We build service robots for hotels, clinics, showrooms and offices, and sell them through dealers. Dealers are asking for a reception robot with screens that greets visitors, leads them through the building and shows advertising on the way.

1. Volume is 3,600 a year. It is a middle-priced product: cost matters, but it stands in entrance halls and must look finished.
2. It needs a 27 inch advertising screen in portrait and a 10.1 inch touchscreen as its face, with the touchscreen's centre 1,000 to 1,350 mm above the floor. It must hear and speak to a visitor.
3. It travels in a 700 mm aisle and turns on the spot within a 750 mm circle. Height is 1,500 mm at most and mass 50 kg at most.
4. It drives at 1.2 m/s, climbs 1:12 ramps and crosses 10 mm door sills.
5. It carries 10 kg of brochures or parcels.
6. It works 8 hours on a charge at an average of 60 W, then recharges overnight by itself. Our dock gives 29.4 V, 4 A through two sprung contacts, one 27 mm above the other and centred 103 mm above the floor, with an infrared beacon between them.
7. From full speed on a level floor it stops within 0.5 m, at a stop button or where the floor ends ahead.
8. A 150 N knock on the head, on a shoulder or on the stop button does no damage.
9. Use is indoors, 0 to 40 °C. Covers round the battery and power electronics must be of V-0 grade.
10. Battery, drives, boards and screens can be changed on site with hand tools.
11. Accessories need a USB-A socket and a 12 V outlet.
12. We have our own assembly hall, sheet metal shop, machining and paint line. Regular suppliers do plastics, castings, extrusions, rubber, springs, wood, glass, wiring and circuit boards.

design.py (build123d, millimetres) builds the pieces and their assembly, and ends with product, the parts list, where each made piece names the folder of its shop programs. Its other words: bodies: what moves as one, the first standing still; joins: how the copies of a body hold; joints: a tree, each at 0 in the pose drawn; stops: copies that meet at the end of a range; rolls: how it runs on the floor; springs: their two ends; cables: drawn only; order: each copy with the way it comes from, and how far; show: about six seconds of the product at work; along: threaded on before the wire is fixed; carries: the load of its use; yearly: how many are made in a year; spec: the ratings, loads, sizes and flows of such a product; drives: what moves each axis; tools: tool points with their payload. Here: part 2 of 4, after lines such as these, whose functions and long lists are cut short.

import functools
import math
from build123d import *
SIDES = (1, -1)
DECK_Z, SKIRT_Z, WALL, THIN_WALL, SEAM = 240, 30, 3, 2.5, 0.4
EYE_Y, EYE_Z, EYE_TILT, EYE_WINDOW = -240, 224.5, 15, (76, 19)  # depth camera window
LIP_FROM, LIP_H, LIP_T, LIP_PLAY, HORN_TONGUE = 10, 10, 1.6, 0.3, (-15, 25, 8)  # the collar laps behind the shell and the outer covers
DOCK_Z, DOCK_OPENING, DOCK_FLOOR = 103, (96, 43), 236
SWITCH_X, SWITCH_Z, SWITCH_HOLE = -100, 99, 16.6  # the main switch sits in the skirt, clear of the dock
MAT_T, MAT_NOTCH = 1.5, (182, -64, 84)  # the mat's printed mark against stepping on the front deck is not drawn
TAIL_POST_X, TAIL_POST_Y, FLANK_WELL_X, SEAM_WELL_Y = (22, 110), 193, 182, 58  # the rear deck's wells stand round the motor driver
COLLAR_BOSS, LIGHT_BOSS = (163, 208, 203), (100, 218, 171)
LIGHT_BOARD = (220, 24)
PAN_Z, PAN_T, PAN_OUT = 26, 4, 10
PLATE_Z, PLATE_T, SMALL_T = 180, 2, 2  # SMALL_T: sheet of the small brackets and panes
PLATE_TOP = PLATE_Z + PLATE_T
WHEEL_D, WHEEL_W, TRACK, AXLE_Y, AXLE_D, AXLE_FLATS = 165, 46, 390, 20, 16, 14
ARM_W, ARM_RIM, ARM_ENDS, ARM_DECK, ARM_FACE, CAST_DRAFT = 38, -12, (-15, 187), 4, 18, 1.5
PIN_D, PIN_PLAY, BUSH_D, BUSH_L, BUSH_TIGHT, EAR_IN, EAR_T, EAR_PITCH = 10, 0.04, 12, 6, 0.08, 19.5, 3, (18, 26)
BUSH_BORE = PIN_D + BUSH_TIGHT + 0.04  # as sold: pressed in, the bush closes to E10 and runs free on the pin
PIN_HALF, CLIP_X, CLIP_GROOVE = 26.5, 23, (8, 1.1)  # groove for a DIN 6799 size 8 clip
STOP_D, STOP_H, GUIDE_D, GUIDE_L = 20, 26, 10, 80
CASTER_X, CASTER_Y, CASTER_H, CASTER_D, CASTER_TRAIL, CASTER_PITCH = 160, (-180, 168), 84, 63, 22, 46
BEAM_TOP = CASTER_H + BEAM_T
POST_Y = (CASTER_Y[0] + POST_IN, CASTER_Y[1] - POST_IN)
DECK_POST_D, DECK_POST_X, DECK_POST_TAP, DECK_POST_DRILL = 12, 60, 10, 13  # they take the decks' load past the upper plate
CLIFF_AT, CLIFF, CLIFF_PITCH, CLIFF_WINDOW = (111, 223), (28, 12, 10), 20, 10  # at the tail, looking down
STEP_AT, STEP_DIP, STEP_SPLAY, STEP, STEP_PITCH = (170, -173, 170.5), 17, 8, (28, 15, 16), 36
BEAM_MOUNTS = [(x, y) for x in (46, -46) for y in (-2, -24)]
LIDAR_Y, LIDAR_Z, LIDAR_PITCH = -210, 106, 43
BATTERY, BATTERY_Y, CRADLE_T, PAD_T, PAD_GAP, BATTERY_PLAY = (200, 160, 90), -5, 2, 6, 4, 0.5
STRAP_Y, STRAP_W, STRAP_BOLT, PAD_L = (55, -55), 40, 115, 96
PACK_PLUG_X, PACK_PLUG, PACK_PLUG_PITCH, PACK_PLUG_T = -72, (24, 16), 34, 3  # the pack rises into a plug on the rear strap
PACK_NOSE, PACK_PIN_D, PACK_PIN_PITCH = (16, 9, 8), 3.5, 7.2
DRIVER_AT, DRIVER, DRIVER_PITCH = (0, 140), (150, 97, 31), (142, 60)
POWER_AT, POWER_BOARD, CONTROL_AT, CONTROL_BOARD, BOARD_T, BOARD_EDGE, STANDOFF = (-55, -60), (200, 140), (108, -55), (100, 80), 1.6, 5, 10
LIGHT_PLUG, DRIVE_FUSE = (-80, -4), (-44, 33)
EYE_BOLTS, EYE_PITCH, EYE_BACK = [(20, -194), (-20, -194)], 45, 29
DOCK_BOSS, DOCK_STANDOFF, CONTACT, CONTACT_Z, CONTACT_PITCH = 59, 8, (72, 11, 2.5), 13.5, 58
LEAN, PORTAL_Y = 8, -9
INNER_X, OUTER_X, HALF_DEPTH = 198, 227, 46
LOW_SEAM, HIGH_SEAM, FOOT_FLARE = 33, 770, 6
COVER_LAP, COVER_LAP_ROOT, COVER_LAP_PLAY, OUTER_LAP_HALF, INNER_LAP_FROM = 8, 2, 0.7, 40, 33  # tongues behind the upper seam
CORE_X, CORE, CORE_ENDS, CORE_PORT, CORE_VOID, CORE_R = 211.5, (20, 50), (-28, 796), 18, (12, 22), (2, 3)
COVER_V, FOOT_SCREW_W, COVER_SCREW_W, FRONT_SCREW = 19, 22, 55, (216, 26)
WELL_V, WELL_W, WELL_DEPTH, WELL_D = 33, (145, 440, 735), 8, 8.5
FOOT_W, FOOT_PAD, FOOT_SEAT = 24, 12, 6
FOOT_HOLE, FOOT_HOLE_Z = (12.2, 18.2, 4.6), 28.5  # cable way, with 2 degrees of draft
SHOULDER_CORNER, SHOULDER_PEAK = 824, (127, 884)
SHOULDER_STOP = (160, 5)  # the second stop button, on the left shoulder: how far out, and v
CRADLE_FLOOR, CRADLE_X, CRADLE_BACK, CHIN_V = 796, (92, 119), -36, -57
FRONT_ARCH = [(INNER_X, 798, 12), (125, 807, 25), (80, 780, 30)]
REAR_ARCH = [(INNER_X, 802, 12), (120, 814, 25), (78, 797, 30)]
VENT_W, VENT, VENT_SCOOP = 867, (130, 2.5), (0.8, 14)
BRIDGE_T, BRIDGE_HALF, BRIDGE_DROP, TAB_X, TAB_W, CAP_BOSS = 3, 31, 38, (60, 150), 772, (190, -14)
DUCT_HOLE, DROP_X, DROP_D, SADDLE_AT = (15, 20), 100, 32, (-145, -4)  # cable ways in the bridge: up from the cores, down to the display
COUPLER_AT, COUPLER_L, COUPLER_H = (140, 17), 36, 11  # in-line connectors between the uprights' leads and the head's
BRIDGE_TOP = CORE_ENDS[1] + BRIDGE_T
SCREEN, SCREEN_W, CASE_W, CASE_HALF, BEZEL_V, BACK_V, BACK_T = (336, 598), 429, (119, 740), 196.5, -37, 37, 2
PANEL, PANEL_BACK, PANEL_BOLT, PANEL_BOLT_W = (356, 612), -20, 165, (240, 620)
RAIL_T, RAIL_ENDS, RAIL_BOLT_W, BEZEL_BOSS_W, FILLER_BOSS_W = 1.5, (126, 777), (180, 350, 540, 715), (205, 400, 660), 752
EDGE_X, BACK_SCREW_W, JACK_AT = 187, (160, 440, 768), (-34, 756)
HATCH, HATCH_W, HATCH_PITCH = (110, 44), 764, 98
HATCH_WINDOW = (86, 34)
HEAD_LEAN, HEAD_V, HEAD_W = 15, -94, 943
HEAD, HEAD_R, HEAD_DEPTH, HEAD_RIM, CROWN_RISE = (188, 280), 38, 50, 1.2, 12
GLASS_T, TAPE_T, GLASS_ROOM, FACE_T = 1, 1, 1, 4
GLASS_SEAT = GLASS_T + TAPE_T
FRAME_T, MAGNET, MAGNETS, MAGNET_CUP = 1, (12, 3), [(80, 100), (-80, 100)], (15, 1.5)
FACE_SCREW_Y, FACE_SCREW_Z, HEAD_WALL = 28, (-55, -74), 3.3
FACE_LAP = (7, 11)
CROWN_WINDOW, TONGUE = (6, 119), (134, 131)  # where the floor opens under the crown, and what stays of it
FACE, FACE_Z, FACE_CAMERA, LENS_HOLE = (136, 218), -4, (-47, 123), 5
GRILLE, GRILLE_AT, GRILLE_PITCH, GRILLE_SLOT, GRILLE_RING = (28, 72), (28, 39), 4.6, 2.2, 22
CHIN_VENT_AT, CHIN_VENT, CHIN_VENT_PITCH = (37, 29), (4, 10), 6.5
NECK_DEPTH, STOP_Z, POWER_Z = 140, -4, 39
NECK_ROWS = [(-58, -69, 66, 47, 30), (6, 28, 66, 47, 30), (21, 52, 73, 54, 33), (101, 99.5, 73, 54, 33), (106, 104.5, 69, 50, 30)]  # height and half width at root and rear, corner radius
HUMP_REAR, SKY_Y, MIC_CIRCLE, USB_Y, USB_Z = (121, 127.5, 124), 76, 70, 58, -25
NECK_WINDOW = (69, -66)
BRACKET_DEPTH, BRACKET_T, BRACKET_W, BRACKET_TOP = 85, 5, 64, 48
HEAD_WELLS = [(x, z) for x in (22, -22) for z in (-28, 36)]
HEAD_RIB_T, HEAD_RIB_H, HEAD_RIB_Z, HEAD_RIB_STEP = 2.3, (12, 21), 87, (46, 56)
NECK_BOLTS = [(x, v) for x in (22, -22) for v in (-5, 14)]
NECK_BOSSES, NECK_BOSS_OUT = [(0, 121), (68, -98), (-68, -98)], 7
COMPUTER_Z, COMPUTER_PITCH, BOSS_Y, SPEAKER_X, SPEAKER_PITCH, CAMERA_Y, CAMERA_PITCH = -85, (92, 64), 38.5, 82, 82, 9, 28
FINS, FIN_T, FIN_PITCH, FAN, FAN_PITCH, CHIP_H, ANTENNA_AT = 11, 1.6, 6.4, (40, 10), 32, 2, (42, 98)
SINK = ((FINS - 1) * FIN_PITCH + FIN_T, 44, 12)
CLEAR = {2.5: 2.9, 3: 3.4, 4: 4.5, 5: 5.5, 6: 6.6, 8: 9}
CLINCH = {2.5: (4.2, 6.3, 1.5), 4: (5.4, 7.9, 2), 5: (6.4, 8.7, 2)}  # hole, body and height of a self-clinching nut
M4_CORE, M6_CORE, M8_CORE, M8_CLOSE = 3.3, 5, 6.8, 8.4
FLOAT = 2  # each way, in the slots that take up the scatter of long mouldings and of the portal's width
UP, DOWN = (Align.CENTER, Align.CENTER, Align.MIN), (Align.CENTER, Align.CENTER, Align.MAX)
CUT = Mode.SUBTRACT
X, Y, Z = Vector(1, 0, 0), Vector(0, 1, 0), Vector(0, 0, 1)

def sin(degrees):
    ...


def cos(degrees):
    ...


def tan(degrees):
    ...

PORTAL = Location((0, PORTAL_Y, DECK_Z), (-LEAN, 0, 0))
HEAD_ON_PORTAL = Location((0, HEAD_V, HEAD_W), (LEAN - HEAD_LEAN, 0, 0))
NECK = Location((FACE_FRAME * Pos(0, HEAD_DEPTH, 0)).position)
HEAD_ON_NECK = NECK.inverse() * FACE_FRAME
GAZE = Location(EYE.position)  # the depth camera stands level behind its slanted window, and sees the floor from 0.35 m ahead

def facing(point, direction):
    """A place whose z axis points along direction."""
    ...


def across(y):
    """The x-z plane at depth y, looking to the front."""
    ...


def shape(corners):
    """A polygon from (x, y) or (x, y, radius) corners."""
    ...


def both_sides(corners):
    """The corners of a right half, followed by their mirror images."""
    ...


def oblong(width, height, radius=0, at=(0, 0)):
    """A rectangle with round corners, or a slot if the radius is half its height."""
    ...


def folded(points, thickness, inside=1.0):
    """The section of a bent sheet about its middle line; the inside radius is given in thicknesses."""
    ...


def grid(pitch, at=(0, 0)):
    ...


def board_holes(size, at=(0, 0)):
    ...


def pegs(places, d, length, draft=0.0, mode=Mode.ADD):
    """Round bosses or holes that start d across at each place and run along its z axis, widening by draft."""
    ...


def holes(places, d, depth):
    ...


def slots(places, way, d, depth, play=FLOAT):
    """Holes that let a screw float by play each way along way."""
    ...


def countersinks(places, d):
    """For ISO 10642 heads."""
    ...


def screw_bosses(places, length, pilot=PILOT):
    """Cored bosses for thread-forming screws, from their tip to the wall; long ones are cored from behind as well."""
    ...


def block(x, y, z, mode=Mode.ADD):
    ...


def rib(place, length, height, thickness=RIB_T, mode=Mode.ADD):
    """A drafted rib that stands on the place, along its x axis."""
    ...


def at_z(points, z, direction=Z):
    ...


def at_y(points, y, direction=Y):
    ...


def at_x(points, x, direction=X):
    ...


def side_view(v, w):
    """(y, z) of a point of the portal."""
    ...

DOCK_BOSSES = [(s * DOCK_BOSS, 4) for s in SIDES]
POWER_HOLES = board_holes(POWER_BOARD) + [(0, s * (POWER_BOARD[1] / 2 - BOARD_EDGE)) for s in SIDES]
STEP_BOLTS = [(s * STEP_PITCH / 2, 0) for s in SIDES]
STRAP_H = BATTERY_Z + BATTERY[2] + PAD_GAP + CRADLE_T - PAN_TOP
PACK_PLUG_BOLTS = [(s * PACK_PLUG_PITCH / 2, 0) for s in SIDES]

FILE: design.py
def make_battery_strap():
    """Both straps are alike; the rear one carries the battery's plug."""
    leg, top = (BATTERY[0] + CRADLE_T) / 2 + BATTERY_PLAY, STRAP_H - CRADLE_T / 2
    with BuildPart() as part:
        extrude(Plane.XZ * folded(both_sides([(STRAP_BOLT + 9, CRADLE_T / 2), (leg, CRADLE_T / 2), (leg, top)]), CRADLE_T), amount=STRAP_W / 2, both=True)
        holes(at_z([(s * STRAP_BOLT, 0) for s in SIDES], 0), CLEAR[4], CRADLE_T)
        extrude(Pos(PACK_PLUG_X, 0, STRAP_H) * oblong(PACK_PLUG[0] + 0.6, PACK_PLUG[1] + 0.6, 2), amount=-CRADLE_T, mode=CUT)
        holes(at_z([(PACK_PLUG_X + x, y) for x, y in PACK_PLUG_BOLTS], STRAP_H, -Z), 3, CRADLE_T)
    return part.part


def make_battery_pad():
    with BuildPart() as part:
        extrude(oblong(PAD_L, STRAP_W, 3), amount=PAD_T)
    return part.part


def make_lidar_bracket():
    top, ahead = LIDAR_Z - BEAM_TOP - SMALL_T / 2, LIDAR_Y - CASTER_Y[0]
    with BuildPart() as part:
        extrude(across(8) * folded(both_sides([(55, SMALL_T / 2), (33, SMALL_T / 2), (33, top)]), SMALL_T), amount=68)
        holes(at_z(BEAM_MOUNTS, 0), CLEAR[3], SMALL_T)
        holes(at_z(grid((LIDAR_PITCH, LIDAR_PITCH), (0, ahead)), top - SMALL_T / 2), CLEAR[3], SMALL_T)
    return part.part


def make_dock_bracket():
    face = DOCK_FLOOR - THIN_WALL - DOCK_STANDOFF - CASTER_Y[1]
    bolts = [(x, DOCK_Z - BEAM_TOP + z) for x, z in DOCK_BOSSES]
    with BuildPart() as part:
        extrude(Plane.YZ * folded([(-8, SMALL_T / 2), (face - SMALL_T / 2, SMALL_T / 2), (face - SMALL_T / 2, bolts[0][1] + 9)], SMALL_T), amount=DOCK_BOSS + 9, both=True)
        wide, narrow, neck = DOCK_BOSS - 9, TAIL_POST_X[0] + DECK_POST_D, TAIL_POST_Y - CASTER_Y[1] - DECK_POST_D / 2 - 2  # clear of the contacts and two deck posts
        extrude(shape(both_sides([(wide, face + 5), (wide, face - 22, 4), (narrow, face - 22, 4), (narrow, neck, 4)])), amount=50, mode=CUT)
        holes(at_z([(x, -y) for x, y in BEAM_MOUNTS], 0), CLEAR[3], SMALL_T)
        holes(at_y(bolts, face, -Y), CLEAR[3], SMALL_T)
    return part.part


EYE_SCREWS = at_y([(s * EYE_PITCH / 2, 0) for s in SIDES], EYE_BACK + SMALL_T)


def make_camera_bracket():
    heel, foot = EYE_Y + EYE_BACK + SMALL_T / 2, PLATE_TOP + SMALL_T / 2
    with BuildPart() as part:
        extrude(Plane.YZ * folded([(EYE_BOLTS[0][1] + 9, foot), (heel, foot), (heel, EYE_Z + 8)], SMALL_T), amount=32, both=True)
        holes(at_z(EYE_BOLTS, PLATE_TOP), CLEAR[4], SMALL_T)
        holes([GAZE * place * Pos(0, 0, -SMALL_T) for place in EYE_SCREWS], CLEAR[3], SMALL_T)
    return part.part


def circuit_board(size, points):
    with BuildPart() as part:
        extrude(oblong(*size, 3), amount=BOARD_T)
        holes(at_z(points, 0), 3.2, BOARD_T)
    return part.part


LIGHT_HOLES = [(s * LIGHT_BOSS[0], -6) for s in SIDES]


def make_power_board():
    with BuildPart() as part:
        add(circuit_board(POWER_BOARD, POWER_HOLES))
        holes(at_z([DRIVE_FUSE], 0), 2.4, BOARD_T)  # for the fuse holder's peg
    return part.part


def make_control_board():
    return circuit_board(CONTROL_BOARD, board_holes(CONTROL_BOARD))


def make_light_board():
    return circuit_board(LIGHT_BOARD, LIGHT_HOLES)


# ---- Portal frame
SEAT_AT = side_view(0, CORE_ENDS[0])
FOOT_SEAT_FRAME = Location((0, SEAT_AT[0], SEAT_AT[1] - PLATE_TOP), (-LEAN, 0, 0))
PORTS = [(0, s * CORE_PORT) for s in SIDES]


def foot_side(under):
    """Side view of the portal foot, or of its hollow."""
    front, rear = ((FOOT_SEAT_FRAME * Pos(0, s * (CORE[1] / 2 + 5), -under * FOOT_SEAT)).position for s in (-1, 1))
    pad, first, last = FOOT_PAD - under * 4, POST_Y[0], POST_Y[1]
    return shape([(first - 20, -1), (first - 20, pad), (first + 12, pad, 8), (front.Y, front.Z, 4), (rear.Y, rear.Z, 4), (last - 12, pad, 8), (last + 20, pad), (last + 20, -1)])


def foot_hollow():
    first, last = POST_Y
    with BuildPart() as part:
        extrude(Pos(0, (first + last) / 2, 0) * oblong(FOOT_W - 2 * WALL, last - first - 16, 3), amount=40, taper=CAST_DRAFT)
        extrude(Plane.YZ * foot_side(1), amount=FOOT_W, both=True, mode=Mode.INTERSECT)
        fillet([edge for edge in part.edges() if edge.bounding_box().min.Z > 1 and abs(edge.center().X) > 1], 1)
    return part.part


def foot_notch():
    """The cables leave the foot sideways."""
    return Solid.extrude(Plane.YZ.offset(-FOOT_W) * shape([(SEAT_AT[0] - 13, 0), (SEAT_AT[0] + 11, 0), (SEAT_AT[0] + 10, 15, 7), (SEAT_AT[0] - 12, 15, 7)]), X * 2 * FOOT_W)


def foot_casting():
    first, last = POST_Y
    with BuildPart() as part:
        extrude(Pos(0, (first + last) / 2, 0) * oblong(FOOT_W, last - first + 20, 9), amount=40, taper=CAST_DRAFT)
        extrude(Plane.YZ * foot_side(0), amount=FOOT_W, both=True, mode=Mode.INTERSECT)
        add([foot_hollow(), foot_notch()], mode=CUT)
        pegs(at_z([(0, y) for y in POST_Y], 0), CLEAR[8], FOOT_PAD, 2, CUT)
        extrude(Pos(0, SEAT_AT[0], FOOT_HOLE_Z + 11.5) * oblong(FOOT_HOLE[0] + 0.8, FOOT_HOLE[1] + 0.8, FOOT_HOLE[2] + 0.4), amount=-22, taper=2, mode=CUT)
    return part.part


def make_portal_foot():
    with BuildPart() as part:
        add(foot_casting())
        holes([FOOT_SEAT_FRAME * place for place in at_z(PORTS, 0, -Z)], M8_CLOSE, FOOT_SEAT + 1)
    return part.part


CORE_TAP = 20
COVER_SCREWS = [(s * COVER_V, COVER_SCREW_W) for s in SIDES]
FOOT_SCREWS = [(s * COVER_V, FOOT_SCREW_W) for s in SIDES]
RAIL_SCREWS = [(0, w) for w in RAIL_BOLT_W]
CORE_EDGE_TAP, CORE_EDGE_HOLES = 7, [facing((FRONT_SCREW[0] - CORE_X, s * CORE[1] / 2, FRONT_SCREW[1] + 4), Y * -s) for s in SIDES]


def make_upright_core():
    """An extrusion with a cable duct between two screw ports."""
    low, high = CORE_ENDS
    with BuildPart() as part:
        with BuildSketch(Plane.XY.offset(low)):
            RectangleRounded(*CORE, CORE_R[0])
            RectangleRounded(*CORE_VOID, CORE_R[1], mode=CUT)
            with Locations(*PORTS):
                Circle(M8_CORE / 2, mode=CUT)
        extrude(amount=high - low)
        holes(at_z(PORTS, low) + at_z(PORTS, high, -Z), 8, CORE_TAP)
        holes(at_x(COVER_SCREWS + FOOT_SCREWS + RAIL_SCREWS, -CORE[0] / 2), 4, CORE[0] / 2)
        holes(CORE_EDGE_HOLES, 3, CORE_EDGE_TAP)
    return part.part


TAB_BOLTS = [(s * x, TAB_W) for x in TAB_X for s in SIDES]
CAP_BOSSES = [(s * CAP_BOSS[0], CAP_BOSS[1]) for s in SIDES]
BRIDGE_BOLTS = [(s * CORE_X, v) for s in SIDES for _, v in PORTS]


def make_top_bridge():
    web, flange = BRIDGE_TOP - BRIDGE_T / 2, BRIDGE_HALF - BRIDGE_T / 2
    with BuildPart() as part:
        extrude(Plane.YZ * folded(both_sides([(flange, BRIDGE_TOP - BRIDGE_DROP), (flange, web)]), BRIDGE_T), amount=CORE_X + 11, both=True)
        for side in SIDES:
            extrude(Plane.XZ * oblong(100, 60, 5, (side * (TAB_X[1] + 66), BRIDGE_TOP - 48)), amount=40, both=True, mode=CUT)
        holes(at_z(BRIDGE_BOLTS, CORE_ENDS[1]), M8_CLOSE, BRIDGE_T)
        holes(at_z(NECK_BOLTS, CORE_ENDS[1]), CLEAR[5], BRIDGE_T)
        holes(at_z(CAP_BOSSES, CORE_ENDS[1]), CLEAR[4], BRIDGE_T)
        holes(at_z([(s * DROP_X, 0) for s in SIDES], CORE_ENDS[1]), DROP_D, BRIDGE_T)
        for side in SIDES:
            extrude(Pos(side * CORE_X, 0, CORE_ENDS[1]) * oblong(*DUCT_HOLE, DUCT_HOLE[0] / 2), amount=BRIDGE_T, mode=CUT)
        holes(at_y(TAB_BOLTS, -BRIDGE_HALF), 3, 2 * BRIDGE_HALF)
    return part.part


def make_foot_bush():
    """It keeps the cables off the casting's edge; the core stands over it."""
    width, length, radius = FOOT_HOLE
    with BuildPart() as part:
        extrude(oblong(width + 0.4, length + 0.4, radius + 0.2), amount=-6.5, taper=2)
        extrude(oblong(width - 2, length - 2, radius - 1), amount=-6.5, taper=2, mode=CUT)
    return part.part


def make_duct_bush():
    width, length = DUCT_HOLE
    with BuildPart() as part:
        extrude(oblong(width + 0.6, length + 0.6, width), amount=0.2 - BRIDGE_T)
        extrude(oblong(width + 1.8, length + 1.8, width), amount=1.2)
        extrude(Pos(0, 0, 1.2) * oblong(width - 1.8, length - 1.8, width), amount=-BRIDGE_T - 1, taper=1, mode=CUT)
    return part.part


# ---- Portal covers
SPLIT_X = OUTER_X - WALL
WELLS = [(s * WELL_V, w) for w in WELL_W for s in SIDES]
WELL_END = INNER_X + WELL_DEPTH + THIN_WALL
TRAY_SLOT, TRAY_PEG = (20, 6), (-11, 43)
COVER_ENDS = (LOW_SEAM + SEAM / 2, HIGH_SEAM - SEAM / 2 - FLOAT)  # the upper seam is a lapped shadow gap that the long covers grow into
INNER_LAP = -THIN_WALL - COVER_LAP_PLAY


def upright_section(out, end, stretch=1.0):
    """The grey channel's outline, out beyond its outer face; it runs on to x = end."""
    half = HALF_DEPTH + out
    root, tip = half - (SPLIT_X - INNER_X + out) * tan(1.5), half + (end - SPLIT_X) * tan(1.5)
    return shape([(end, -tip * stretch), (end, tip * stretch), (INNER_X - out, root * stretch, 6 + out), (INNER_X - out, -root * stretch, 6 + out)])


def inner_cover_tongues():
    """They slide behind the two shoulders, on either side of the core."""
    end, tip = COVER_ENDS[1], SPLIT_X - 2
    with BuildPart() as part:
        extrude(Pos(0, 0, end) * upright_section(0.5 - THIN_WALL, tip), amount=-COVER_LAP_ROOT)
        extrude(Pos(0, 0, end) * upright_section(INNER_LAP, tip), amount=COVER_LAP)
        extrude(upright_section(INNER_LAP - LIP_T, OUTER_X), amount=end + COVER_LAP, mode=CUT)
        extrude(oblong(2 * OUTER_X, 2 * INNER_LAP_FROM), amount=end + COVER_LAP, mode=CUT)
        split(bisect_by=Plane(Location((INNER_X, 0, end - COVER_LAP_ROOT), (0, -0.6, 0))), keep=Keep.TOP)
    return part.part


def make_inner_cover():
    """The two countersunk screws at its foot place it; the rail screws above them lie in slots, so that it can shrink and grow."""
    low, high = COVER_ENDS
    core_face = CORE_X - CORE[0] / 2
    with BuildPart() as part:
        extrude(Pos(0, 0, low) * upright_section(0, SPLIT_X), amount=high - low)
        extrude(Pos(0, 0, low) * upright_section(-THIN_WALL, OUTER_X), amount=high - low, mode=CUT)
        add(inner_cover_tongues())
        pegs(at_x(COVER_SCREWS, core_face, -X), 11, 1.5, 10)  # pads that lie on the core
        pegs(at_x(RAIL_SCREWS, core_face, -X), 15, 1.5, 10)
        holes(at_x(COVER_SCREWS, INNER_X), CLEAR[4], 4)
        countersinks(at_x(COVER_SCREWS, INNER_X), 4)
        slots(at_x(RAIL_SCREWS, INNER_X), Z, CLEAR[4], 4)
        pegs(at_x(WELLS, WELL_END, -X), WELL_D + 4, WELL_DEPTH + 1, 1)
        pegs(at_x(WELLS, INNER_X + WELL_DEPTH, -X), WELL_D, WELL_DEPTH, 1, CUT)
        holes(at_x(WELLS[:2], WELL_END, -X), CLEAR[3], THIN_WALL)
        slots(at_x(WELLS[2:], WELL_END, -X), Z, CLEAR[3], THIN_WALL, 1.2)
        extrude(Plane.YZ.offset(INNER_X) * oblong(*TRAY_SLOT, 3, (0, COVER_SCREW_W)), amount=THIN_WALL, mode=CUT)  # takes the hook of an optional tray
        holes(at_x([TRAY_PEG], INNER_X), 3, THIN_WALL)
    return part.part


OUTER_LAP_X = (SPLIT_X - LIP_PLAY - LIP_T, SPLIT_X - LIP_PLAY)


def make_outer_cover():
    """Its tongue slides behind the shoulder cap, which a chamfer leads on."""
    (low, high), (back, face) = COVER_ENDS, OUTER_LAP_X
    root, tip = high - COVER_LAP_ROOT, high + COVER_LAP
    with BuildPart() as part:
        section = shape([(SPLIT_X, -HALF_DEPTH - 0.2), (OUTER_X, -HALF_DEPTH, 2.4), (OUTER_X, HALF_DEPTH, 2.4), (SPLIT_X, HALF_DEPTH + 0.2)])
        extrude(Pos(0, 0, low) * section, amount=high - low)
        tongue = shape([(SPLIT_X, root), (SPLIT_X, high), (face, high), (face, tip - LIP_T), (face - LIP_T / 2, tip), (back, tip), (back, root)])
        extrude(Plane.XZ * tongue, amount=OUTER_LAP_HALF, both=True)
        for side in SIDES:  # lips that centre it in the channel
            rib(Location(Plane((SPLIT_X, side * (HALF_DEPTH - 3.6), (low + high) / 2), x_dir=Z, z_dir=-X)), high - low - 10, 5)
        screw_bosses(at_x(WELLS, WELL_END), SPLIT_X - WELL_END)
    return part.part


FOOT_END = SPLIT_X - 0.8
FRONT_SCREW_AT = facing((FRONT_SCREW[0], -HALF_DEPTH + (SPLIT_X - FRONT_SCREW[0] - 3) * tan(1.5), FRONT_SCREW[1] + 4), -Y)


def foot_cover_body(wall, end):
    """The flared foot of an upright, in the portal's frame; its sections lie level."""
    rows = [(-0.5 * bool(wall), FOOT_FLARE), (2.5, FOOT_FLARE / 2), (8, 0.6), (14, 0), (50, 0)]
    level = [Rot(LEAN, 0, 0) * Pos(0, (z - MAT_T) * tan(LEAN), z - MAT_T) * upright_section(flare - wall, end, 1 / cos(LEAN)) for z, flare in rows]
    return Solid.make_loft([face.outer_wire() for face in level], ruled=True)


def foot_cover_blank():
    core_face = CORE_X - CORE[0] / 2
    with BuildPart() as part:
        add(foot_cover_body(0, FOOT_END))
        add(foot_cover_body(THIN_WALL, OUTER_X), mode=CUT)
        split(bisect_by=Plane(Location((FOOT_END, 0, LOW_SEAM - SEAM / 2), (0, -0.55, 0))), keep=Keep.BOTTOM)
        split(bisect_by=Plane(Rot(LEAN, 0, 0) * Location((FOOT_END, 0, -MAT_T), (0, 0.55, 0))), keep=Keep.TOP)
        pegs(at_x(FOOT_SCREWS, core_face, -X), 11, 1.5, 10)
        holes(at_x(FOOT_SCREWS, INNER_X), CLEAR[4], 4)
        countersinks(at_x(FOOT_SCREWS, INNER_X), 4)
        rib(Location(Plane((INNER_X + 2, -34.4, FRONT_SCREW[1]), x_dir=Y, z_dir=X)), 18.8, 21, 2)  # backs the front screw
    return part.part


def make_right_foot_cover():
    with BuildPart() as part:
        add(foot_cover_blank())
        holes([FRONT_SCREW_AT * Pos(0, 0, -WALL)], CLEAR[3], WALL + 1)
    return part.part


def make_left_foot_cover():
    with BuildPart() as part:
        mirror(make_right_foot_cover(), about=Plane.YZ)
    return part.part


def shoulder_outline(inset, bottom):
    x, (peak_x, top) = OUTER_X - inset, SHOULDER_PEAK
    return shape(both_sides([(x + (HIGH_SEAM - bottom) * tan(0.8), bottom), (x - 0.8, SHOULDER_CORNER - 0.6 * inset, 30 - inset), (peak_x - 0.3 * inset, top - inset, 20 - inset)]))


def cradle_outline(grow):
    """The dip that the head's chin lies in."""
    low, high = CRADLE_X
    rise = SHOULDER_PEAK[1] - CRADLE_FLOOR
    return shape(both_sides([(low + 0.75 * grow, CRADLE_FLOOR - grow, 38 + grow), (high + 1.05 * grow + (high - low) * 20 / rise, SHOULDER_PEAK[1] + 20)]))


def cradle(grow):
    with BuildPart() as part:
        extrude(across(0) * cradle_outline(grow), amount=120)
        split(bisect_by=Plane((0, CRADLE_BACK + grow, CRADLE_FLOOR), z_dir=(0, cos(1), -sin(1))), keep=Keep.BOTTOM)
    return part.part


def shoulder_depth(inset):
    """The shoulders seen from above: the front swells under the head."""
    half, rise = HALF_DEPTH - inset, 130
    views = [shape(both_sides([(260, half - t), (260, t - half), (126, t - half, 40), (76, CHIN_V + inset + t, 60)])) for t in (-0.1, rise * tan(0.6))]
    return Solid.make_loft([(Pos(0, 0, HIGH_SEAM - 10 + k * rise) * view).outer_wire() for k, view in enumerate(views)])


def cap_room():
    with BuildPart() as part:
        extrude(Plane.XZ * shoulder_outline(WALL, HIGH_SEAM - 10), amount=110, both=True)
        add(cradle(WALL), mode=CUT)
    return part.part


def shoulder_stop():
    """The second stop button's place on the slope of the left shoulder, within reach from the front."""
    (x, v), (peak_x, top) = SHOULDER_STOP, SHOULDER_PEAK
    fall = (top - SHOULDER_CORNER) / (OUTER_X - 0.8 - peak_x)
    return facing((-x, v, top - (x - peak_x) * fall), (-fall, 0, 1))


def make_shoulder_cap():
    with BuildPart() as part:
        extrude(Plane.XZ * shoulder_outline(0, HIGH_SEAM + SEAM / 2), amount=80, both=True)
        add(shoulder_depth(0), mode=Mode.INTERSECT)
        add([cradle(0), cap_room()], mode=CUT)
        pegs(at_z(CAP_BOSSES, BRIDGE_TOP), 8.6, 48, 0.55)
        pegs(at_z(CAP_BOSSES, BRIDGE_TOP), 5, 42.5, -0.55, CUT)  # for M4 heat-set inserts
        extrude(Plane.XZ * shoulder_outline(0, HIGH_SEAM), amount=80, both=True, mode=Mode.INTERSECT)
        extrude(Pos(0, 0, SHOULDER_PEAK[1] - WALL) * shape(both_sides([(52, -29, 4), (42, 27, 20)])), amount=WALL, mode=CUT)  # neck bracket and cables pass here
        holes([shoulder_stop() * Pos(0, 0, -8)], SWITCH_HOLE, 12)  # drilled, as it lies aslant to the mould's opening
    return part.part


def arch(corners, grow, bottom=HIGH_SEAM - 20):
    """The opening under a shoulder."""
    (x, w, r), high, low = corners
    return shape(both_sides([(x + grow, bottom), (x + grow, w + grow, r + grow), (high[0] - 0.2 * grow, high[1] + 1.05 * grow, high[2]), (low[0] - 0.3 * grow, low[1] + grow, low[2])]))


def arch_body(corners, way, grow):
    """The opening, flared towards the face; way is -1 for the front."""
    return Solid.make_loft([(across(way * v) * arch(corners, grow + flare)).outer_wire() for v, flare in ((BRIDGE_HALF - 2, 0), (42.5, 0.5), (62, 10))], ruled=True)


def shoulder_room(corners, way):
    with BuildPart() as part:
        add(shoulder_depth(THIN_WALL))
        add(arch_body(corners, way, THIN_WALL), mode=CUT)
    return part.part


def shoulder(corners, way):
    """A grey shoulder: face, return round the opening, and tabs that are screwed to the bridge."""
    with BuildPart() as part:
        extrude(across(way * BRIDGE_HALF) * shoulder_outline(WALL + 0.2, HIGH_SEAM + SEAM / 2), amount=-way * 30)
        add(shoulder_depth(0.2), mode=Mode.INTERSECT)
        add([arch_body(corners, way, 0), shoulder_room(corners, way)], mode=CUT)
        with BuildSketch(across(way * BRIDGE_HALF)):
            for x, w in TAB_BOLTS:
                add(oblong(18, 80, 4, (x, w + 32)))
            add(arch(corners, 1.5), mode=Mode.INTERSECT)
        extrude(amount=-way * THIN_WALL)
        seats = at_y(TAB_BOLTS, way * (BRIDGE_HALF + THIN_WALL), Y * -way)
        holes(seats, CLEAR[3], THIN_WALL)
        countersinks(seats, 3)
    return part.part


def make_front_shoulder():
    with BuildPart() as part:
        add(shoulder(FRONT_ARCH, -1))
        extrude(across(0) * cradle_outline(WALL + 0.2), amount=80, mode=CUT)
    return part.part


def make_rear_shoulder():
    """Its vent lies at the head of a shallow scoop."""
    (depth, length), face = VENT_SCOOP, HALF_DEPTH - 0.2 - (VENT_W - HIGH_SEAM) * tan(0.6)
    with BuildPart() as part:
        add(shoulder(REAR_ARCH, 1))
        scoop = shape([(face - depth, VENT_W), (face + depth, VENT_W), (face + depth, VENT_W - 2 * length)])
        extrude(Plane.YZ * scoop, amount=(VENT[0] - VENT[1]) / 2, both=True, mode=CUT)
        extrude(across(HALF_DEPTH) * oblong(*VENT, 2, (0, VENT_W)), amount=6, mode=CUT)
    return part.part


# ---- Large display
BEZEL_BOSSES = [(s * EDGE_X, w) for s in SIDES for w in BEZEL_BOSS_W]
FILLER_BOSSES = [(s * EDGE_X, FILLER_BOSS_W) for s in SIDES]
PANEL_BOLTS = [(s * PANEL_BOLT, w) for s in SIDES for w in PANEL_BOLT_W]
BACK_SCREWS = [(s * EDGE_X, w) for s in SIDES for w in BACK_SCREW_W]
HATCH_SCREWS = [(s * HATCH_PITCH / 2, 0) for s in SIDES]


def make_display_bezel():
    height, middle, depth = CASE_W[1] - CASE_W[0], (0, sum(CASE_W) / 2), PANEL_BACK - BEZEL_V
    with BuildPart() as part:
        extrude(across(PANEL_BACK) * oblong(2 * CASE_HALF, height, 2, middle), amount=depth, taper=1)
        extrude(across(PANEL_BACK) * oblong(2 * (CASE_HALF - THIN_WALL), height - 2 * THIN_WALL, 1, middle), amount=depth - THIN_WALL, taper=1, mode=CUT)
        extrude(across(BEZEL_V) * oblong(SCREEN[0] + 2, SCREEN[1] + 2, 2, (0, SCREEN_W)), amount=-THIN_WALL, taper=20, mode=CUT)
        screw_bosses(at_y(BEZEL_BOSSES, PANEL_BACK, -Y), depth - THIN_WALL)
    return part.part


def make_top_filler():
    back = BEZEL_V + THIN_WALL
    with BuildPart() as part:
        extrude(across(back) * arch(FRONT_ARCH, CASE_HALF - INNER_X, CASE_W[1] + 0.8), amount=THIN_WALL)
        screw_bosses(at_y(FILLER_BOSSES, PANEL_BACK, -Y), PANEL_BACK - back)
        rib(Location((0, back, CASE_W[1] + 4.5), (-90, 0, 0)), 2 * EDGE_X, PANEL_BACK - back, 1.8)
    return part.part

def make_right_rail():
    low, high = RAIL_ENDS
    web, front, rear = INNER_X - RAIL_T / 2, PANEL_BACK + RAIL_T / 2, BACK_V - RAIL_T / 2
    small = [(EDGE_X, w) for w in (*BEZEL_BOSS_W, FILLER_BOSS_W)]
    with BuildPart() as part:
        extrude(Pos(0, 0, low) * folded([(PANEL_BOLT - 9, front), (web, front), (web, rear), (EDGE_X - 9, rear)], RAIL_T), amount=high - low)
        holes(at_x(RAIL_SCREWS, INNER_X, -X), CLEAR[4], RAIL_T)
        slots(at_y(PANEL_BOLTS[:2], PANEL_BACK), X, CLEAR[4], RAIL_T)
        slots(at_y(small, PANEL_BACK), X, CLEAR[3], RAIL_T)
        holes(at_y(small, BACK_V, -Y), 7.5, RAIL_T)  # the driver reaches the bezel's screws through these
        holes(at_y(BACK_SCREWS[:3], BACK_V, -Y), CLINCH[4][0], RAIL_T)
    return part.part


def make_left_rail():
    with BuildPart() as part:
        mirror(make_right_rail(), about=Plane.YZ)
    return part.part


def make_display_back():
    middle, floor = BACK_V + BACK_T / 2, CASE_W[0] + BACK_T / 2
    with BuildPart() as part:
        extrude(Plane.YZ * folded([(PANEL_BACK + 0.5, floor), (middle, floor), (middle, 830)], BACK_T), amount=INNER_X, both=True)
        extrude(Plane.XZ * arch(REAR_ARCH, CASE_HALF - INNER_X, 100), amount=50, both=True, mode=Mode.INTERSECT)
        slots(at_y(BACK_SCREWS, BACK_V), X, CLEAR[4], BACK_T, 1.2)
        extrude(across(BACK_V) * oblong(*HATCH_WINDOW, 4, (0, HATCH_W)), amount=-BACK_T, mode=CUT)
        holes(at_y([(x, HATCH_W) for x, _ in HATCH_SCREWS], BACK_V), CLINCH[2.5][0], BACK_T)
        for k in range(-10, 11):  # cooling air comes in below and leaves at the rear shoulder
            extrude(Pos(14 * k, 8, CASE_W[0]) * oblong(4, 30, 2), amount=BACK_T, mode=CUT)
    return part.part


def make_port_cover():
    """It carries the outlet, whose lead is drawn out through the window in the display back and plugged on from outside."""
    with BuildPart() as part:
        extrude(oblong(*HATCH, 8), amount=BACK_T)
        holes(at_z([(JACK_AT[0], HATCH_W - JACK_AT[1])], 0), 8.2, BACK_T)
        holes(at_z(HATCH_SCREWS, 0), CLEAR[2.5], BACK_T)
        countersinks(at_z(HATCH_SCREWS, BACK_T, -Z), 2.5)
    return part.part


# ---- Head and neck
HEAD_FLOOR = HEAD_DEPTH - THIN_WALL
COMPUTER_BOSSES = grid(COMPUTER_PITCH, (0, COMPUTER_Z))
SPEAKER_BOSSES = grid((2 * SPEAKER_X, SPEAKER_PITCH), (0, GRILLE_AT[1]))
CAMERA_BOSSES = [(FACE_CAMERA[0] + s * CAMERA_PITCH / 2, FACE_CAMERA[1]) for s in SIDES]
LEVEL = Vector(0, cos(HEAD_LEAN), sin(HEAD_LEAN))  # the way to the rear, in the head's frame
NECK_SEATS = at_y(NECK_BOSSES, HEAD_DEPTH - NECK_BOSS_OUT, LEVEL)
CABLE_WAYS = [(16, 36, (47, 2)), (16, 36, (-47, 2)), (36, 20, (0, 70))]


def head_outline(inset, y):
    return across(y) * oblong(HEAD[0] - 2 * inset, HEAD[1] - 2 * inset, HEAD_R - inset)


def head_section(inset, y):
    """The case at depth y: it tapers to the rear, but its crown runs level."""
    return crowned(inset + y * tan(1), y, CROWN_RISE * y / HEAD_DEPTH)


def crowned(inset, y, rise):
    """The head's outline with its upper corners drawn up by rise."""
    x, z, r = HEAD[0] / 2 - HEAD_R, HEAD[1] / 2 - HEAD_R, HEAD_R - inset
    with BuildSketch(across(y)) as sketch:
        with BuildLine() as line:
            EllipticalCenterArc((x, z), r, r + rise, start_angle=0, arc_size=90)
            EllipticalCenterArc((-x, z), r, r + rise, start_angle=90, arc_size=90)
            CenterArc((-x, -z), r, 180, 90)
            CenterArc((x, -z), r, 270, 90)
            Line((x, z + r + rise), (-x, z + r + rise))
            Line((-x, -z - r), (x, -z - r))
            for side in SIDES:
                Line((side * (x + r), z), (side * (x + r), -z))
        make_face()
    return sketch.sketch.face()


def crown_window(inset):
    """The room under the rising crown, open to the rear round a tongue of the floor."""
    start, low = CROWN_WINDOW
    with BuildPart() as part:
        loft([head_section(inset, y) for y in (start, HEAD_DEPTH + 1)])
        split(bisect_by=Plane((0, start, low), z_dir=(0, sin(2), cos(2))), keep=Keep.TOP)
        extrude(across(0) * oblong(TONGUE[0] + 1, 60, 8, (0, TONGUE[1] - 29.5)), amount=-HEAD_DEPTH - 2, taper=1, mode=CUT)
    return part.part


FRAME_BACK = GLASS_SEAT + FRAME_T
MAGNET_SEAT = FRAME_BACK + MAGNET[1]
FRAME_AT = Location(across(FRAME_BACK))
FACE_SCREWS = [facing((s * (HEAD[0] / 2 - FACE_SCREW_Y * tan(1)), FACE_SCREW_Y, z), (s * cos(1), sin(1), 0)) for s in SIDES for z in FACE_SCREW_Z]
FACE_NUTS = [place * Pos(0, 0, -HEAD_WALL - FRAME_T) * Rot(180, 0, 0) for place in FACE_SCREWS]


@functools.cache
def grille_slots(side):
    """The speaker grille of one side, as the fingers of its slide: slanted slots between two rosettes."""
    ends, web = [(0, s * (GRILLE[1] - GRILLE_RING) / 2) for s in SIDES], GRILLE_PITCH - GRILLE_SLOT
    with BuildSketch() as rosette:
        for radius in (GRILLE_RING / 2, GRILLE_RING / 2 - GRILLE_PITCH):
            Circle(radius)
            Circle(radius - GRILLE_SLOT, mode=CUT)
        for turn in (45, -45):
            Rectangle(2 * GRILLE_RING, web, rotation=turn, mode=CUT)
    with BuildSketch() as grille:
        with Locations(Rot(0, 0, -45)):
            with GridLocations(0, GRILLE_PITCH, 1, 7):
                Rectangle(100, GRILLE_SLOT)
        SlotOverall(GRILLE[1], GRILLE[0], rotation=90, mode=Mode.INTERSECT)
        with Locations(*ends):
            Circle(GRILLE_RING / 2 + web, mode=CUT)
        add([Pos(end) * rosette.sketch for end in ends])
    wall = Plane.YZ.offset(side * (HEAD[0] / 2 - 6)) * Pos(GRILLE_AT)
    return [Solid.extrude(wall * face, X * side * 7) for face in grille.sketch.faces() if face.area > GRILLE_SLOT**2]


def chin_vents(side):
    """The fan's air comes in under the chin, and leaves at the grilles and through the neck."""
    x, y = CHIN_VENT_AT
    return [Solid.extrude(Pos(side * x + k * CHIN_VENT_PITCH, y, 6 - HEAD[1] / 2) * oblong(*CHIN_VENT, 2), Z * -7) for k in (-1, 0, 1)]


def head_ribs():
    """Two spines through the wells, and two cross ribs that take a knock from the side walls to them; cables pass over the low parts."""
    (x, bottom), (low, high), (inner, outer), wall = HEAD_WELLS[0], HEAD_RIB_H, HEAD_RIB_STEP, HEAD[0] / 2 - WALL
    for y, way, height in ((HEAD_FLOOR + 0.5, -Y, low), (HEAD_DEPTH - 0.5, Y, high)):
        for side in SIDES:
            rib(Location(Plane((side * x, y, (bottom + HEAD_RIB_Z) / 2), x_dir=Z, z_dir=way)), HEAD_RIB_Z - bottom, height, HEAD_RIB_T)
    for middle, y, z, way, length, height in [
        (0, HEAD_FLOOR + 0.5, HEAD_RIB_Z, -Y, 2 * wall, high), (0, HEAD_FLOOR + 0.5, bottom, -Y, 2 * wall, low), (0, HEAD_DEPTH - 0.5, bottom, Y, 2 * outer, high),
        *[(side * (wall + inner) / 2, HEAD_FLOOR + 0.5, bottom, -Y, wall - inner, high) for side in SIDES],
    ]:
        rib(Location(Plane((middle, y, z), x_dir=X, z_dir=way)), length, height, HEAD_RIB_T)


def head_moulding():
    with BuildPart() as part:
        loft([head_section(0, 0), head_section(0, HEAD_DEPTH)])
        loft([head_outline(HEAD_WALL, 0), head_outline(HEAD_WALL + HEAD_FLOOR * tan(1), HEAD_FLOOR)], mode=CUT)
        extrude(head_outline(HEAD_RIM, FRAME_BACK + 0.4), amount=FRAME_BACK + 0.4, taper=-1, mode=CUT)
        add(crown_window(WALL + 0.2), mode=CUT)
        pegs(at_y(MAGNETS, MAGNET_SEAT - MAGNET_CUP[1]), MAGNET_CUP[0], HEAD_FLOOR - FRAME_BACK, 0.55)
        holes(at_y(MAGNETS, MAGNET_SEAT, -Y), MAGNET[0] + 0.2, MAGNET_CUP[1])
        pegs(at_y(MAGNETS, MAGNET_SEAT + 2), MAGNET_CUP[0] - 3.6, HEAD_DEPTH - MAGNET_SEAT, 0.55, CUT)
        pegs(at_y(HEAD_WELLS, BRACKET_DEPTH, -Y), 14, BRACKET_DEPTH - HEAD_FLOOR + HEAD_RIB_H[0], 1)
        head_ribs()
        pegs(at_y(HEAD_WELLS, BRACKET_DEPTH - THIN_WALL, -Y), 9.5, BRACKET_DEPTH - HEAD_FLOOR + HEAD_RIB_H[0], 1, CUT)
        holes(at_y(HEAD_WELLS, BRACKET_DEPTH, -Y), CLEAR[4], THIN_WALL)
        screw_bosses(at_y(COMPUTER_BOSSES + SPEAKER_BOSSES, BOSS_Y), HEAD_FLOOR - BOSS_Y + 0.5)
        screw_bosses(at_y(CAMERA_BOSSES, CAMERA_Y), HEAD_FLOOR - CAMERA_Y)
        for seat in NECK_SEATS:  # sockets for the neck housing's bosses
            add(neck_socket(seat, THIN_WALL, HEAD_FLOOR + 1))
            add(neck_socket(seat, 0, HEAD_DEPTH + 1), mode=CUT)
            holes([facing(seat.position + Vector(0, -4, -0.3), Y)], 3.8, 6)
        for width, height, at in CABLE_WAYS:
            extrude(across(HEAD_DEPTH) * oblong(width, height, 6, at), amount=THIN_WALL, mode=CUT)
        add([finger for side in SIDES for finger in grille_slots(side) + chin_vents(side)], mode=CUT)
    return part.part


def make_head_case():
    seats = [place * Rot(180, 0, 0) for place in FACE_SCREWS]
    with BuildPart() as part:
        add(head_moulding())
        holes(seats, CLEAR[2.5], HEAD_WALL + 1)
        countersinks(seats, 2.5)
    return part.part


def make_face_tape():
    """The soft bed of the cover glass; it also masks the inside of the head."""
    with BuildPart() as part:
        with BuildSketch():
            add(Rot(-90, 0, 0) * head_outline(HEAD_RIM + 0.5, 0))
            with Locations((0, FACE_Z)):
                RectangleRounded(FACE[0] + 2 * GLASS_ROOM, FACE[1] + 2 * GLASS_ROOM, 0.5, mode=CUT)
            with Locations(FACE_CAMERA):
                Circle(LENS_HOLE / 2, mode=CUT)
        extrude(amount=TAPE_T)
    return part.part


def make_face_frame():
    """It carries the glass. Its two tabs are screwed to the case's sides, and two magnets keep its upper edge down."""
    middle, length = sum(FACE_SCREW_Z) / 2, FACE_SCREW_Z[0] - FACE_SCREW_Z[1] + 14
    knee, tip = ((HEAD[0] / 2 - HEAD_WALL - FRAME_T / 2 - y * tan(1), FRAME_BACK - y) for y in (FRAME_BACK - FRAME_T / 2, FACE_SCREW_Y + 7))
    with BuildPart() as part:
        with BuildSketch():
            add(Rot(-90, 0, 0) * head_outline(HEAD_RIM + 0.5, 0))
            with Locations((0, FACE_Z)):
                RectangleRounded(FACE[0] + FACE_LAP[0] + 2 * GLASS_ROOM, FACE[1] + FACE_LAP[1] + 2 * GLASS_ROOM, 2, mode=CUT)
            with Locations(FACE_CAMERA):
                Circle(6.5, mode=CUT)
            with Locations(*[(side * HEAD[0] / 2, middle) for side in SIDES]):
                RectangleRounded(15, length + 4, 0.5, mode=CUT)
        extrude(amount=FRAME_T)
        for side in SIDES:
            tab = folded([(side * x, z) for x, z in ((knee[0] - 8, knee[1]), knee, tip)], FRAME_T)
            extrude(across(middle) * tab, amount=length / 2, both=True)
        holes([FRAME_AT.inverse() * place * Pos(0, 0, -FRAME_T - 1) for place in FACE_NUTS], CLINCH[2.5][0], FRAME_T + 2)
    return part.part


def neck_socket(seat, wall, end):
    with BuildPart() as part:
        pegs([seat * Pos(0, 0, -wall)], 7.5 + 1.5 * wall, 20, HEAD_LEAN + 2)
        split(bisect_by=across(end), keep=Keep.TOP)
    return part.part


def neck_rear(z):
    """How far back the neck's rear face lies at height z."""
    return (NECK_DEPTH - HEAD_DEPTH + z * sin(HEAD_LEAN)) / cos(HEAD_LEAN)


def neck_bulge(wall):
    """Neck and camera hump, lofted through U-shaped sections."""
    rears, lifts, wires = [neck_rear(NECK_ROWS[0][1]), neck_rear(NECK_ROWS[1][1]), *HUMP_REAR], (0, 0.3, 0.3, -0.4, -1), []
    for (root_z, rear_z, root, tip, radius), rear, lift in zip(NECK_ROWS, rears, lifts):
        slope = math.degrees(math.atan2(rear_z - root_z, rear))
        section = shape(both_sides([(root - wall + (root - tip) * 30 / rear, -30), (tip - wall, (rear - wall) / cos(slope), radius - wall)]))
        wires.append((Location((0, 0, root_z + lift * wall), (slope, 0, 0)) * section).outer_wire())
    return Solid.make_loft(wires, ruled=True)


def neck_floor(drop):
    return Plane(NECK.inverse() * PORTAL * Pos(0, 0, SHOULDER_PEAK[1] + SEAM + 0.2 - drop))


def neck_body(wall):
    """The head's white back with the bulge on it, wall inside the outer face."""
    edge, crown = HEAD_DEPTH * tan(1) + 1.3 * wall, HEAD_DEPTH + 7 - wall
    rows = [(edge, HEAD_DEPTH), (edge + 2, (HEAD_DEPTH + crown) / 2 + 0.5), (edge + 7 - wall, crown)]
    with BuildPart() as bulge:
        add(neck_bulge(wall))
        split(bisect_by=Plane(HEAD_ON_NECK * across(HEAD_DEPTH + 1).location), keep=Keep.BOTTOM)
        split(bisect_by=neck_floor(2 * bool(wall)), keep=Keep.TOP)
    with BuildPart() as part:
        loft([HEAD_ON_NECK * crowned(inset, y, CROWN_RISE) for inset, y in rows], ruled=True)
        add(bulge.part)
    return part.part


HUMP_TOP = Location((0, 0, NECK_ROWS[-1][0]), (math.degrees(math.atan2(NECK_ROWS[-1][1] - NECK_ROWS[-1][0], HUMP_REAR[-1])), 0, 0)) * Pos(0, SKY_Y, 0)
MIC_PORTS = [(MIC_CIRCLE / 2 * cos(a), MIC_CIRCLE / 2 * sin(a)) for a in range(0, 360, 60)]
BUTTONS = [(HEAD_ON_NECK * facing((0, NECK_DEPTH, z), Y), d) for z, d in ((STOP_Z, 16), (POWER_Z, 19))]
USB_AT = facing(*max(neck_bulge(0).find_intersection_points(Axis((0, USB_Y, USB_Z), X)), key=lambda hit: hit[0].X))


def neck_window():
    """The way for the mould's core under the neck, hidden by the shoulder cap."""
    with BuildPart() as part:
        block((-NECK_WINDOW[0], NECK_WINDOW[0]), (-40, 90), (NECK_WINDOW[1], 0))
        split(bisect_by=neck_floor(0), keep=Keep.BOTTOM)
    return part.part


def neck_moulding():
    with BuildPart() as part:
        add(neck_body(0))
        add([neck_body(THIN_WALL), neck_window()], mode=CUT)
        screw_bosses([HEAD_ON_NECK * seat for seat in NECK_SEATS], 12.5)
        holes([facing(place.position + Vector(0, -8, 0.3), Y) for place, _ in BUTTONS[:1]], 16.8, 14)
        holes([facing(place.position + Vector(0, -8, 0.3), Y) for place, _ in BUTTONS[1:]], 19.8, 14)
        top = HUMP_TOP.position
        holes(at_z([(0, top.Y)], top.Z - 5), 18.5, 8)  # ceiling camera
        holes(at_z([(x, top.Y + y) for x, y in MIC_PORTS], top.Z - 5), 2, 8)  # microphones
    return part.part


def make_neck_housing():
    with BuildPart() as part:
        add(neck_moulding())
        holes([USB_AT * Pos(0, 0, -8)], 18.5, 12)
    return part.part


def make_neck_bracket():
    top = (HEAD_ON_PORTAL * Pos(0, BRACKET_DEPTH + BRACKET_T / 2, BRACKET_TOP)).position
    foot = BRIDGE_TOP + BRACKET_T / 2
    with BuildPart() as part:
        extrude(Plane.YZ * folded([(23, foot), (top.Y - (top.Z - foot) * tan(HEAD_LEAN - LEAN), foot), (top.Y, top.Z)], BRACKET_T, 1.5), amount=BRACKET_W / 2, both=True)
        holes(at_z(NECK_BOLTS, BRIDGE_TOP), 5, BRACKET_T)
        holes([HEAD_ON_PORTAL * place for place in at_y(HEAD_WELLS, BRACKET_DEPTH)], 4, BRACKET_T)
    return part.part


FAN_BOLTS = grid((FAN_PITCH, FAN_PITCH))
SINK_Y = BOSS_Y - BOARD_T - CHIP_H
FAN_Y = SINK_Y - SINK[2]


def sink_section():
    width, _, height = SINK
    fins = [c for k in range(FINS) for x in [width / 2 - k * FIN_PITCH] for c in ((x, 3), (x, height), (x - FIN_T, height), (x - FIN_T, 3))]
    return [(-width / 2, 0), (width / 2, 0)] + fins[1:-1]


def make_heat_sink():
    with BuildPart() as part:
        extrude(shape(sink_section()), amount=SINK[1] / 2, both=True)
        holes(at_y(FAN_BOLTS, 0), CLEAR[3], SINK[2])
    return part.part


def make_microphone_gasket():
    with BuildPart() as part:
        Cylinder(MIC_CIRCLE / 2 + 7, SMALL_T, align=UP)
        Hole(10)
        holes(at_z(MIC_PORTS, 0), 4, SMALL_T)
    return part.part


# ---- Bought parts, modelled simply
def turned(*profile):
    """A round part from its (radius, z) outline."""
    with BuildPart() as part:
        revolve(Plane.XZ * shape(list(profile)), axis=Axis.Z)
    return part.part


def ring(outside, inside, low, high):
    return turned((inside / 2, low), (outside / 2, low), (outside / 2, high), (inside / 2, high))


def socket_screw(d, length, head, key, depth):
    with BuildPart() as part:
        add(turned((0, -length), (0.4 * d, -length), (d / 2, 0.1 * d - length), *head, (0, head[-1][1])))
        with BuildSketch(Plane.XY.offset(head[-1][1])):
            RegularPolygon(key / 2, 6, major_radius=False)
        extrude(amount=-depth, mode=CUT)
    return part.part


def cap_screw(d, length):
    """ISO 4762"""
    r, key = {6: (5, 5), 8: (6.5, 6)}[d]
    return socket_screw(d, length, [(d / 2, 0), (r, 0), (r, 0.9 * d), (0.9 * r, d)], key, 0.55 * d)


def button_screw(d, length):
    """ISO 7380"""
    r, key = {3: (2.85, 2), 4: (3.8, 2.5), 5: (4.75, 3), 8: (7, 5)}[d]
    return socket_screw(d, length, [(d / 2, 0), (r, 0), (r, 0.08 * d), (0.83 * r, 0.33 * d), (0.55 * r, 0.55 * d)], key, 0.33 * d)


def flat_screw(d, length):
    """ISO 10642"""
    return socket_screw(d, length, [(d / 2, -0.62 * d), (1.12 * d, 0)], {2.5: 1.5, 3: 2, 4: 2.5}[d], 0.4 * d)


def make_tapping_screw():
    with BuildPart() as part:
        add(turned((0, -9.5), (0.3, -9.5), (1.45, -7.2), (1.45, 0), (2.75, 0), (2.75, 1.4), (1.8, 2.4), (0, 2.4)))
        block((-1.4, 1.4), (-0.35, 0.35), (1, 2.4), CUT)
        block((-0.35, 0.35), (-1.4, 1.4), (1, 2.4), CUT)
    return part.part


def nut(d, flats, height):
    with BuildPart() as part:
        with BuildSketch():
            RegularPolygon(flats / 2, 6, major_radius=False)
            Circle(d / 2, mode=CUT)
        extrude(amount=height)
    return part.part


def dowel(d, length):
    """ISO 2338"""
    return turned((0, 0), (0.4 * d, 0), (d / 2, 0.1 * d), (d / 2, length - 0.1 * d), (0.4 * d, length), (0, length))


def make_clip():
    with BuildPart() as part:
        add(ring(16, CLIP_GROOVE[0], 0, 1))
        block((0, 9), (-3.3, 3.3), (0, 1), CUT)
    return part.part


def make_bush():
    outside = (BUSH_D + BUSH_TIGHT) / 2
    return turned((BUSH_BORE / 2, -BUSH_L), (outside, -BUSH_L), (outside, 0), (9, 0), (9, 1), (BUSH_BORE / 2, 1))


def clinch_nut(d):
    shank, body, height = CLINCH[d]
    return turned((d / 2, -0.9), (shank / 2, -0.9), (shank / 2, 0), (body / 2, 0), (body / 2, height), (d / 2, height))


def make_spring_guide():
    """ISO 7379 shoulder screw."""
    return socket_screw(8, GUIDE_L + 13, [(4, -GUIDE_L), (GUIDE_D / 2, -GUIDE_L), (GUIDE_D / 2, 0), (8, 0), (8, 7)], 5, 4)


def make_hub_axle():
    with BuildPart() as part:
        add(turned((4, -62), (AXLE_D / 2, -62), (AXLE_D / 2, -26), (8.5, -26), (8.5, -12), (11, -12), (11, 9), (8.5, 9), (8.5, 19), (0, 19), (0, -4), (4, -4)))
        for side in SIDES:
            block((-9, 9), (side * AXLE_FLATS / 2, side * 9), (-62, -26), CUT)
        holes([facing((0, 0, -7.5), X)], 6.5, 12)  # the lead leaves the hollow axle for the windings
    return part.part


def make_hub_stator():
    with BuildPart() as part:
        add(turned((11, -3), (36, -3), (36, -12), (56, -12), (56, 12), (36, 12), (36, 3), (11, 3)))
        with PolarLocations(51, 27):
            Box(12, 3, 24, mode=CUT)
    return part.part


def make_hub_rotor():
    return turned((0, 20), (17.5, 20), (17.5, 9), (21, 9), (21, 17), (60, 17), (60, -19), (65, -19), (65, 21), (24, 21), (22, 23), (0, 23))


def make_tyre():
    half, r = WHEEL_W / 2, WHEEL_D / 2
    return turned((65, -half), (r, -half, 8), (r, half, 8), (65, half))


def make_caster_plate():
    with BuildPart() as part:
        extrude(oblong(60, 60, 6), amount=-2.5)
        pegs([facing((0, 0, -2.5), -Z)], 42, 8.4)
        holes(at_z(grid((CASTER_PITCH, CASTER_PITCH)), -2.5), CLEAR[5], 2.5)
        holes([facing((0, 0, 0), -Z)], 10.1, 11)
        holes([facing((0, 0, 0), -Z)], 18, 5)
    return part.part


CASTER_HUB = (0, CASTER_TRAIL, CASTER_D / 2 - CASTER_H)


def make_caster_fork():
    _, y, z = CASTER_HUB
    with BuildPart() as part:
        add(turned((0, -14), (23, -14), (23, -11), (5, -11), (5, -4.9), (8, -4.9), (8, -2), (0, -2)))
        for side in SIDES:
            extrude(Plane.YZ.offset(side * 14) * shape([(-16, -13), (16, -13), (y + 11, z - 8, 7), (y - 6, z - 8, 7)]), amount=1, both=True)
        pegs([facing((-17, y, z), X)], 6, 34)
    return part.part


def make_caster_wheel():
    r = CASTER_D / 2
    return turned((3.05, -12.8), (8, -12.8), (8, -7), (22, -7), (22, -11), (r, -11, 6), (r, 11, 6), (22, 11), (22, 7), (8, 7), (8, 12.8), (3.05, 12.8))


PACK_PINS, PACK_PLUG_H = [(s * PACK_PIN_PITCH / 2, 0) for s in SIDES], 12


def make_battery():
    width, depth, height = PACK_NOSE
    nose = Pos(PACK_PLUG_X, STRAP_Y[0], BATTERY[2])
    with BuildPart() as part:
        Box(*BATTERY, align=UP)
        fillet(part.edges(), 5)
        extrude(nose * oblong(width, depth, 2), amount=height)
        holes([nose * place for place in at_z(PACK_PINS, 0)], PACK_PIN_D, height)
    return part.part


def make_battery_plug():
    """Its funnel gathers the pack's nose from 2.5 off, before the pins meet."""
    (width, depth, height), pack = PACK_NOSE, -CRADLE_T - PAD_GAP
    mouth, floor = pack + 1, pack + height + 0.5
    with BuildPart() as part:
        extrude(oblong(PACK_PLUG_PITCH + 8, PACK_PLUG[1], 4), amount=PACK_PLUG_T)
        extrude(Pos(0, 0, mouth) * oblong(*PACK_PLUG, 2), amount=PACK_PLUG_H - mouth)
        extrude(Pos(0, 0, mouth) * oblong(width + 0.4, depth + 0.4, 2.2), amount=floor - mouth, mode=CUT)
        extrude(Pos(0, 0, mouth) * oblong(width + 5.4, depth + 5.4, 4.7), amount=2.5, taper=45, mode=CUT)
        pegs(at_z(PACK_PINS, floor, -Z), PACK_PIN_D, 5)
        holes(at_z(PACK_PLUG_BOLTS, 0), CLEAR[3], PACK_PLUG_T)
    return part.part


def make_motor_driver():
    width, depth, height = DRIVER
    with BuildPart() as part:
        extrude(oblong(width, depth - 16, 3), amount=3)
        block((10 - width / 2, width / 2 - 10), (12 - depth / 2, depth / 2 - 8), (3, height))
        for x in (-48, -16, 16, 48):  # sockets: motor, supply, bus, motor
            block((x - 13, x + 13), (-depth / 2, 12 - depth / 2), (8, 22))
        holes(at_z(grid(DRIVER_PITCH), 0), CLEAR[4], 3)
    return part.part


def make_lidar():
    with BuildPart() as part:
        extrude(oblong(56, 56, 6), amount=29)
        add(turned((0, 29), (23, 29), (23, 53, 4), (0, 53)))
        holes(at_z(grid((LIDAR_PITCH, LIDAR_PITCH)), 0), 3, 6)
    return part.part


def make_depth_camera():
    with BuildPart() as part:
        extrude(across(EYE_BACK) * oblong(80, 18, 6), amount=19)
        pegs(at_y([(-24, 0), (22, 0)], EYE_BACK - 19, -Y), 11, 2)
        pegs(at_y([(2, 0)], EYE_BACK - 19, -Y), 15, 2)
        holes(at_y([(s * EYE_PITCH / 2, 0) for s in SIDES], EYE_BACK, -Y), 3, 6)
    return part.part


SWITCH_DEPTH, SENSOR_DEPTH = 26, 22


def make_main_switch():
    return turned((0, -SWITCH_DEPTH), (7, -SWITCH_DEPTH), (7, -12), (8, -12), (8, 0), (9.5, 0), (9, 1.5), (6.5, 1.5), (6.5, 0.5), (6, 0.5), (6, 1.5), (0, 1.5))


def make_dock_sensor():
    return turned((0, -SENSOR_DEPTH), (5, -SENSOR_DEPTH), (5, -12), (6, -12), (6, 0), (7, 0), (6.5, 1.2), (4.5, 1.2), (4.5, 0.7), (0, 0.7))


def make_cliff_sensor():
    length, width, height = CLIFF
    with BuildPart() as part:
        extrude(oblong(length, width, 3), amount=SMALL_T)
        extrude(oblong(width, width, 1), amount=height)
        Cylinder(CLIFF_WINDOW / 2 - 1, PAN_T - 1, align=DOWN)
        holes(at_z([(s * CLIFF_PITCH / 2, 0) for s in SIDES], 0), 3.2, SMALL_T)
    return part.part


def make_step_sensor():
    width, height, depth = STEP
    with BuildPart() as part:
        extrude(oblong(STEP_PITCH + 7, 7, 3.5), amount=SMALL_T)
        extrude(oblong(width, height, 3), amount=depth)
        holes(at_z([(s * width / 4, 0) for s in SIDES], depth, -Z), 8, 0.5)  # its two lenses
        holes(at_z(STEP_BOLTS, 0), 3.2, SMALL_T)
    return part.part


def coupler(ways):
    """A two-row plug, latched in its socket, in a holder."""
    width = 1.5 * ways + 1
    with BuildPart() as part:
        extrude(oblong(20, width, 1), amount=1.5)
        block((-COUPLER_L / 2, 6), (-width / 2, width / 2), (1.5, COUPLER_H - 1.5))
        block((6, COUPLER_L / 2), (0.5 - width / 2, width / 2 - 0.5), (2, COUPLER_H - 2))
        block((1, 14), (-1.5, 1.5), (COUPLER_H - 2, COUPLER_H))
    return part.part


LUG_T, LUG_REACH, LUG_L = 0.8, 8, 10
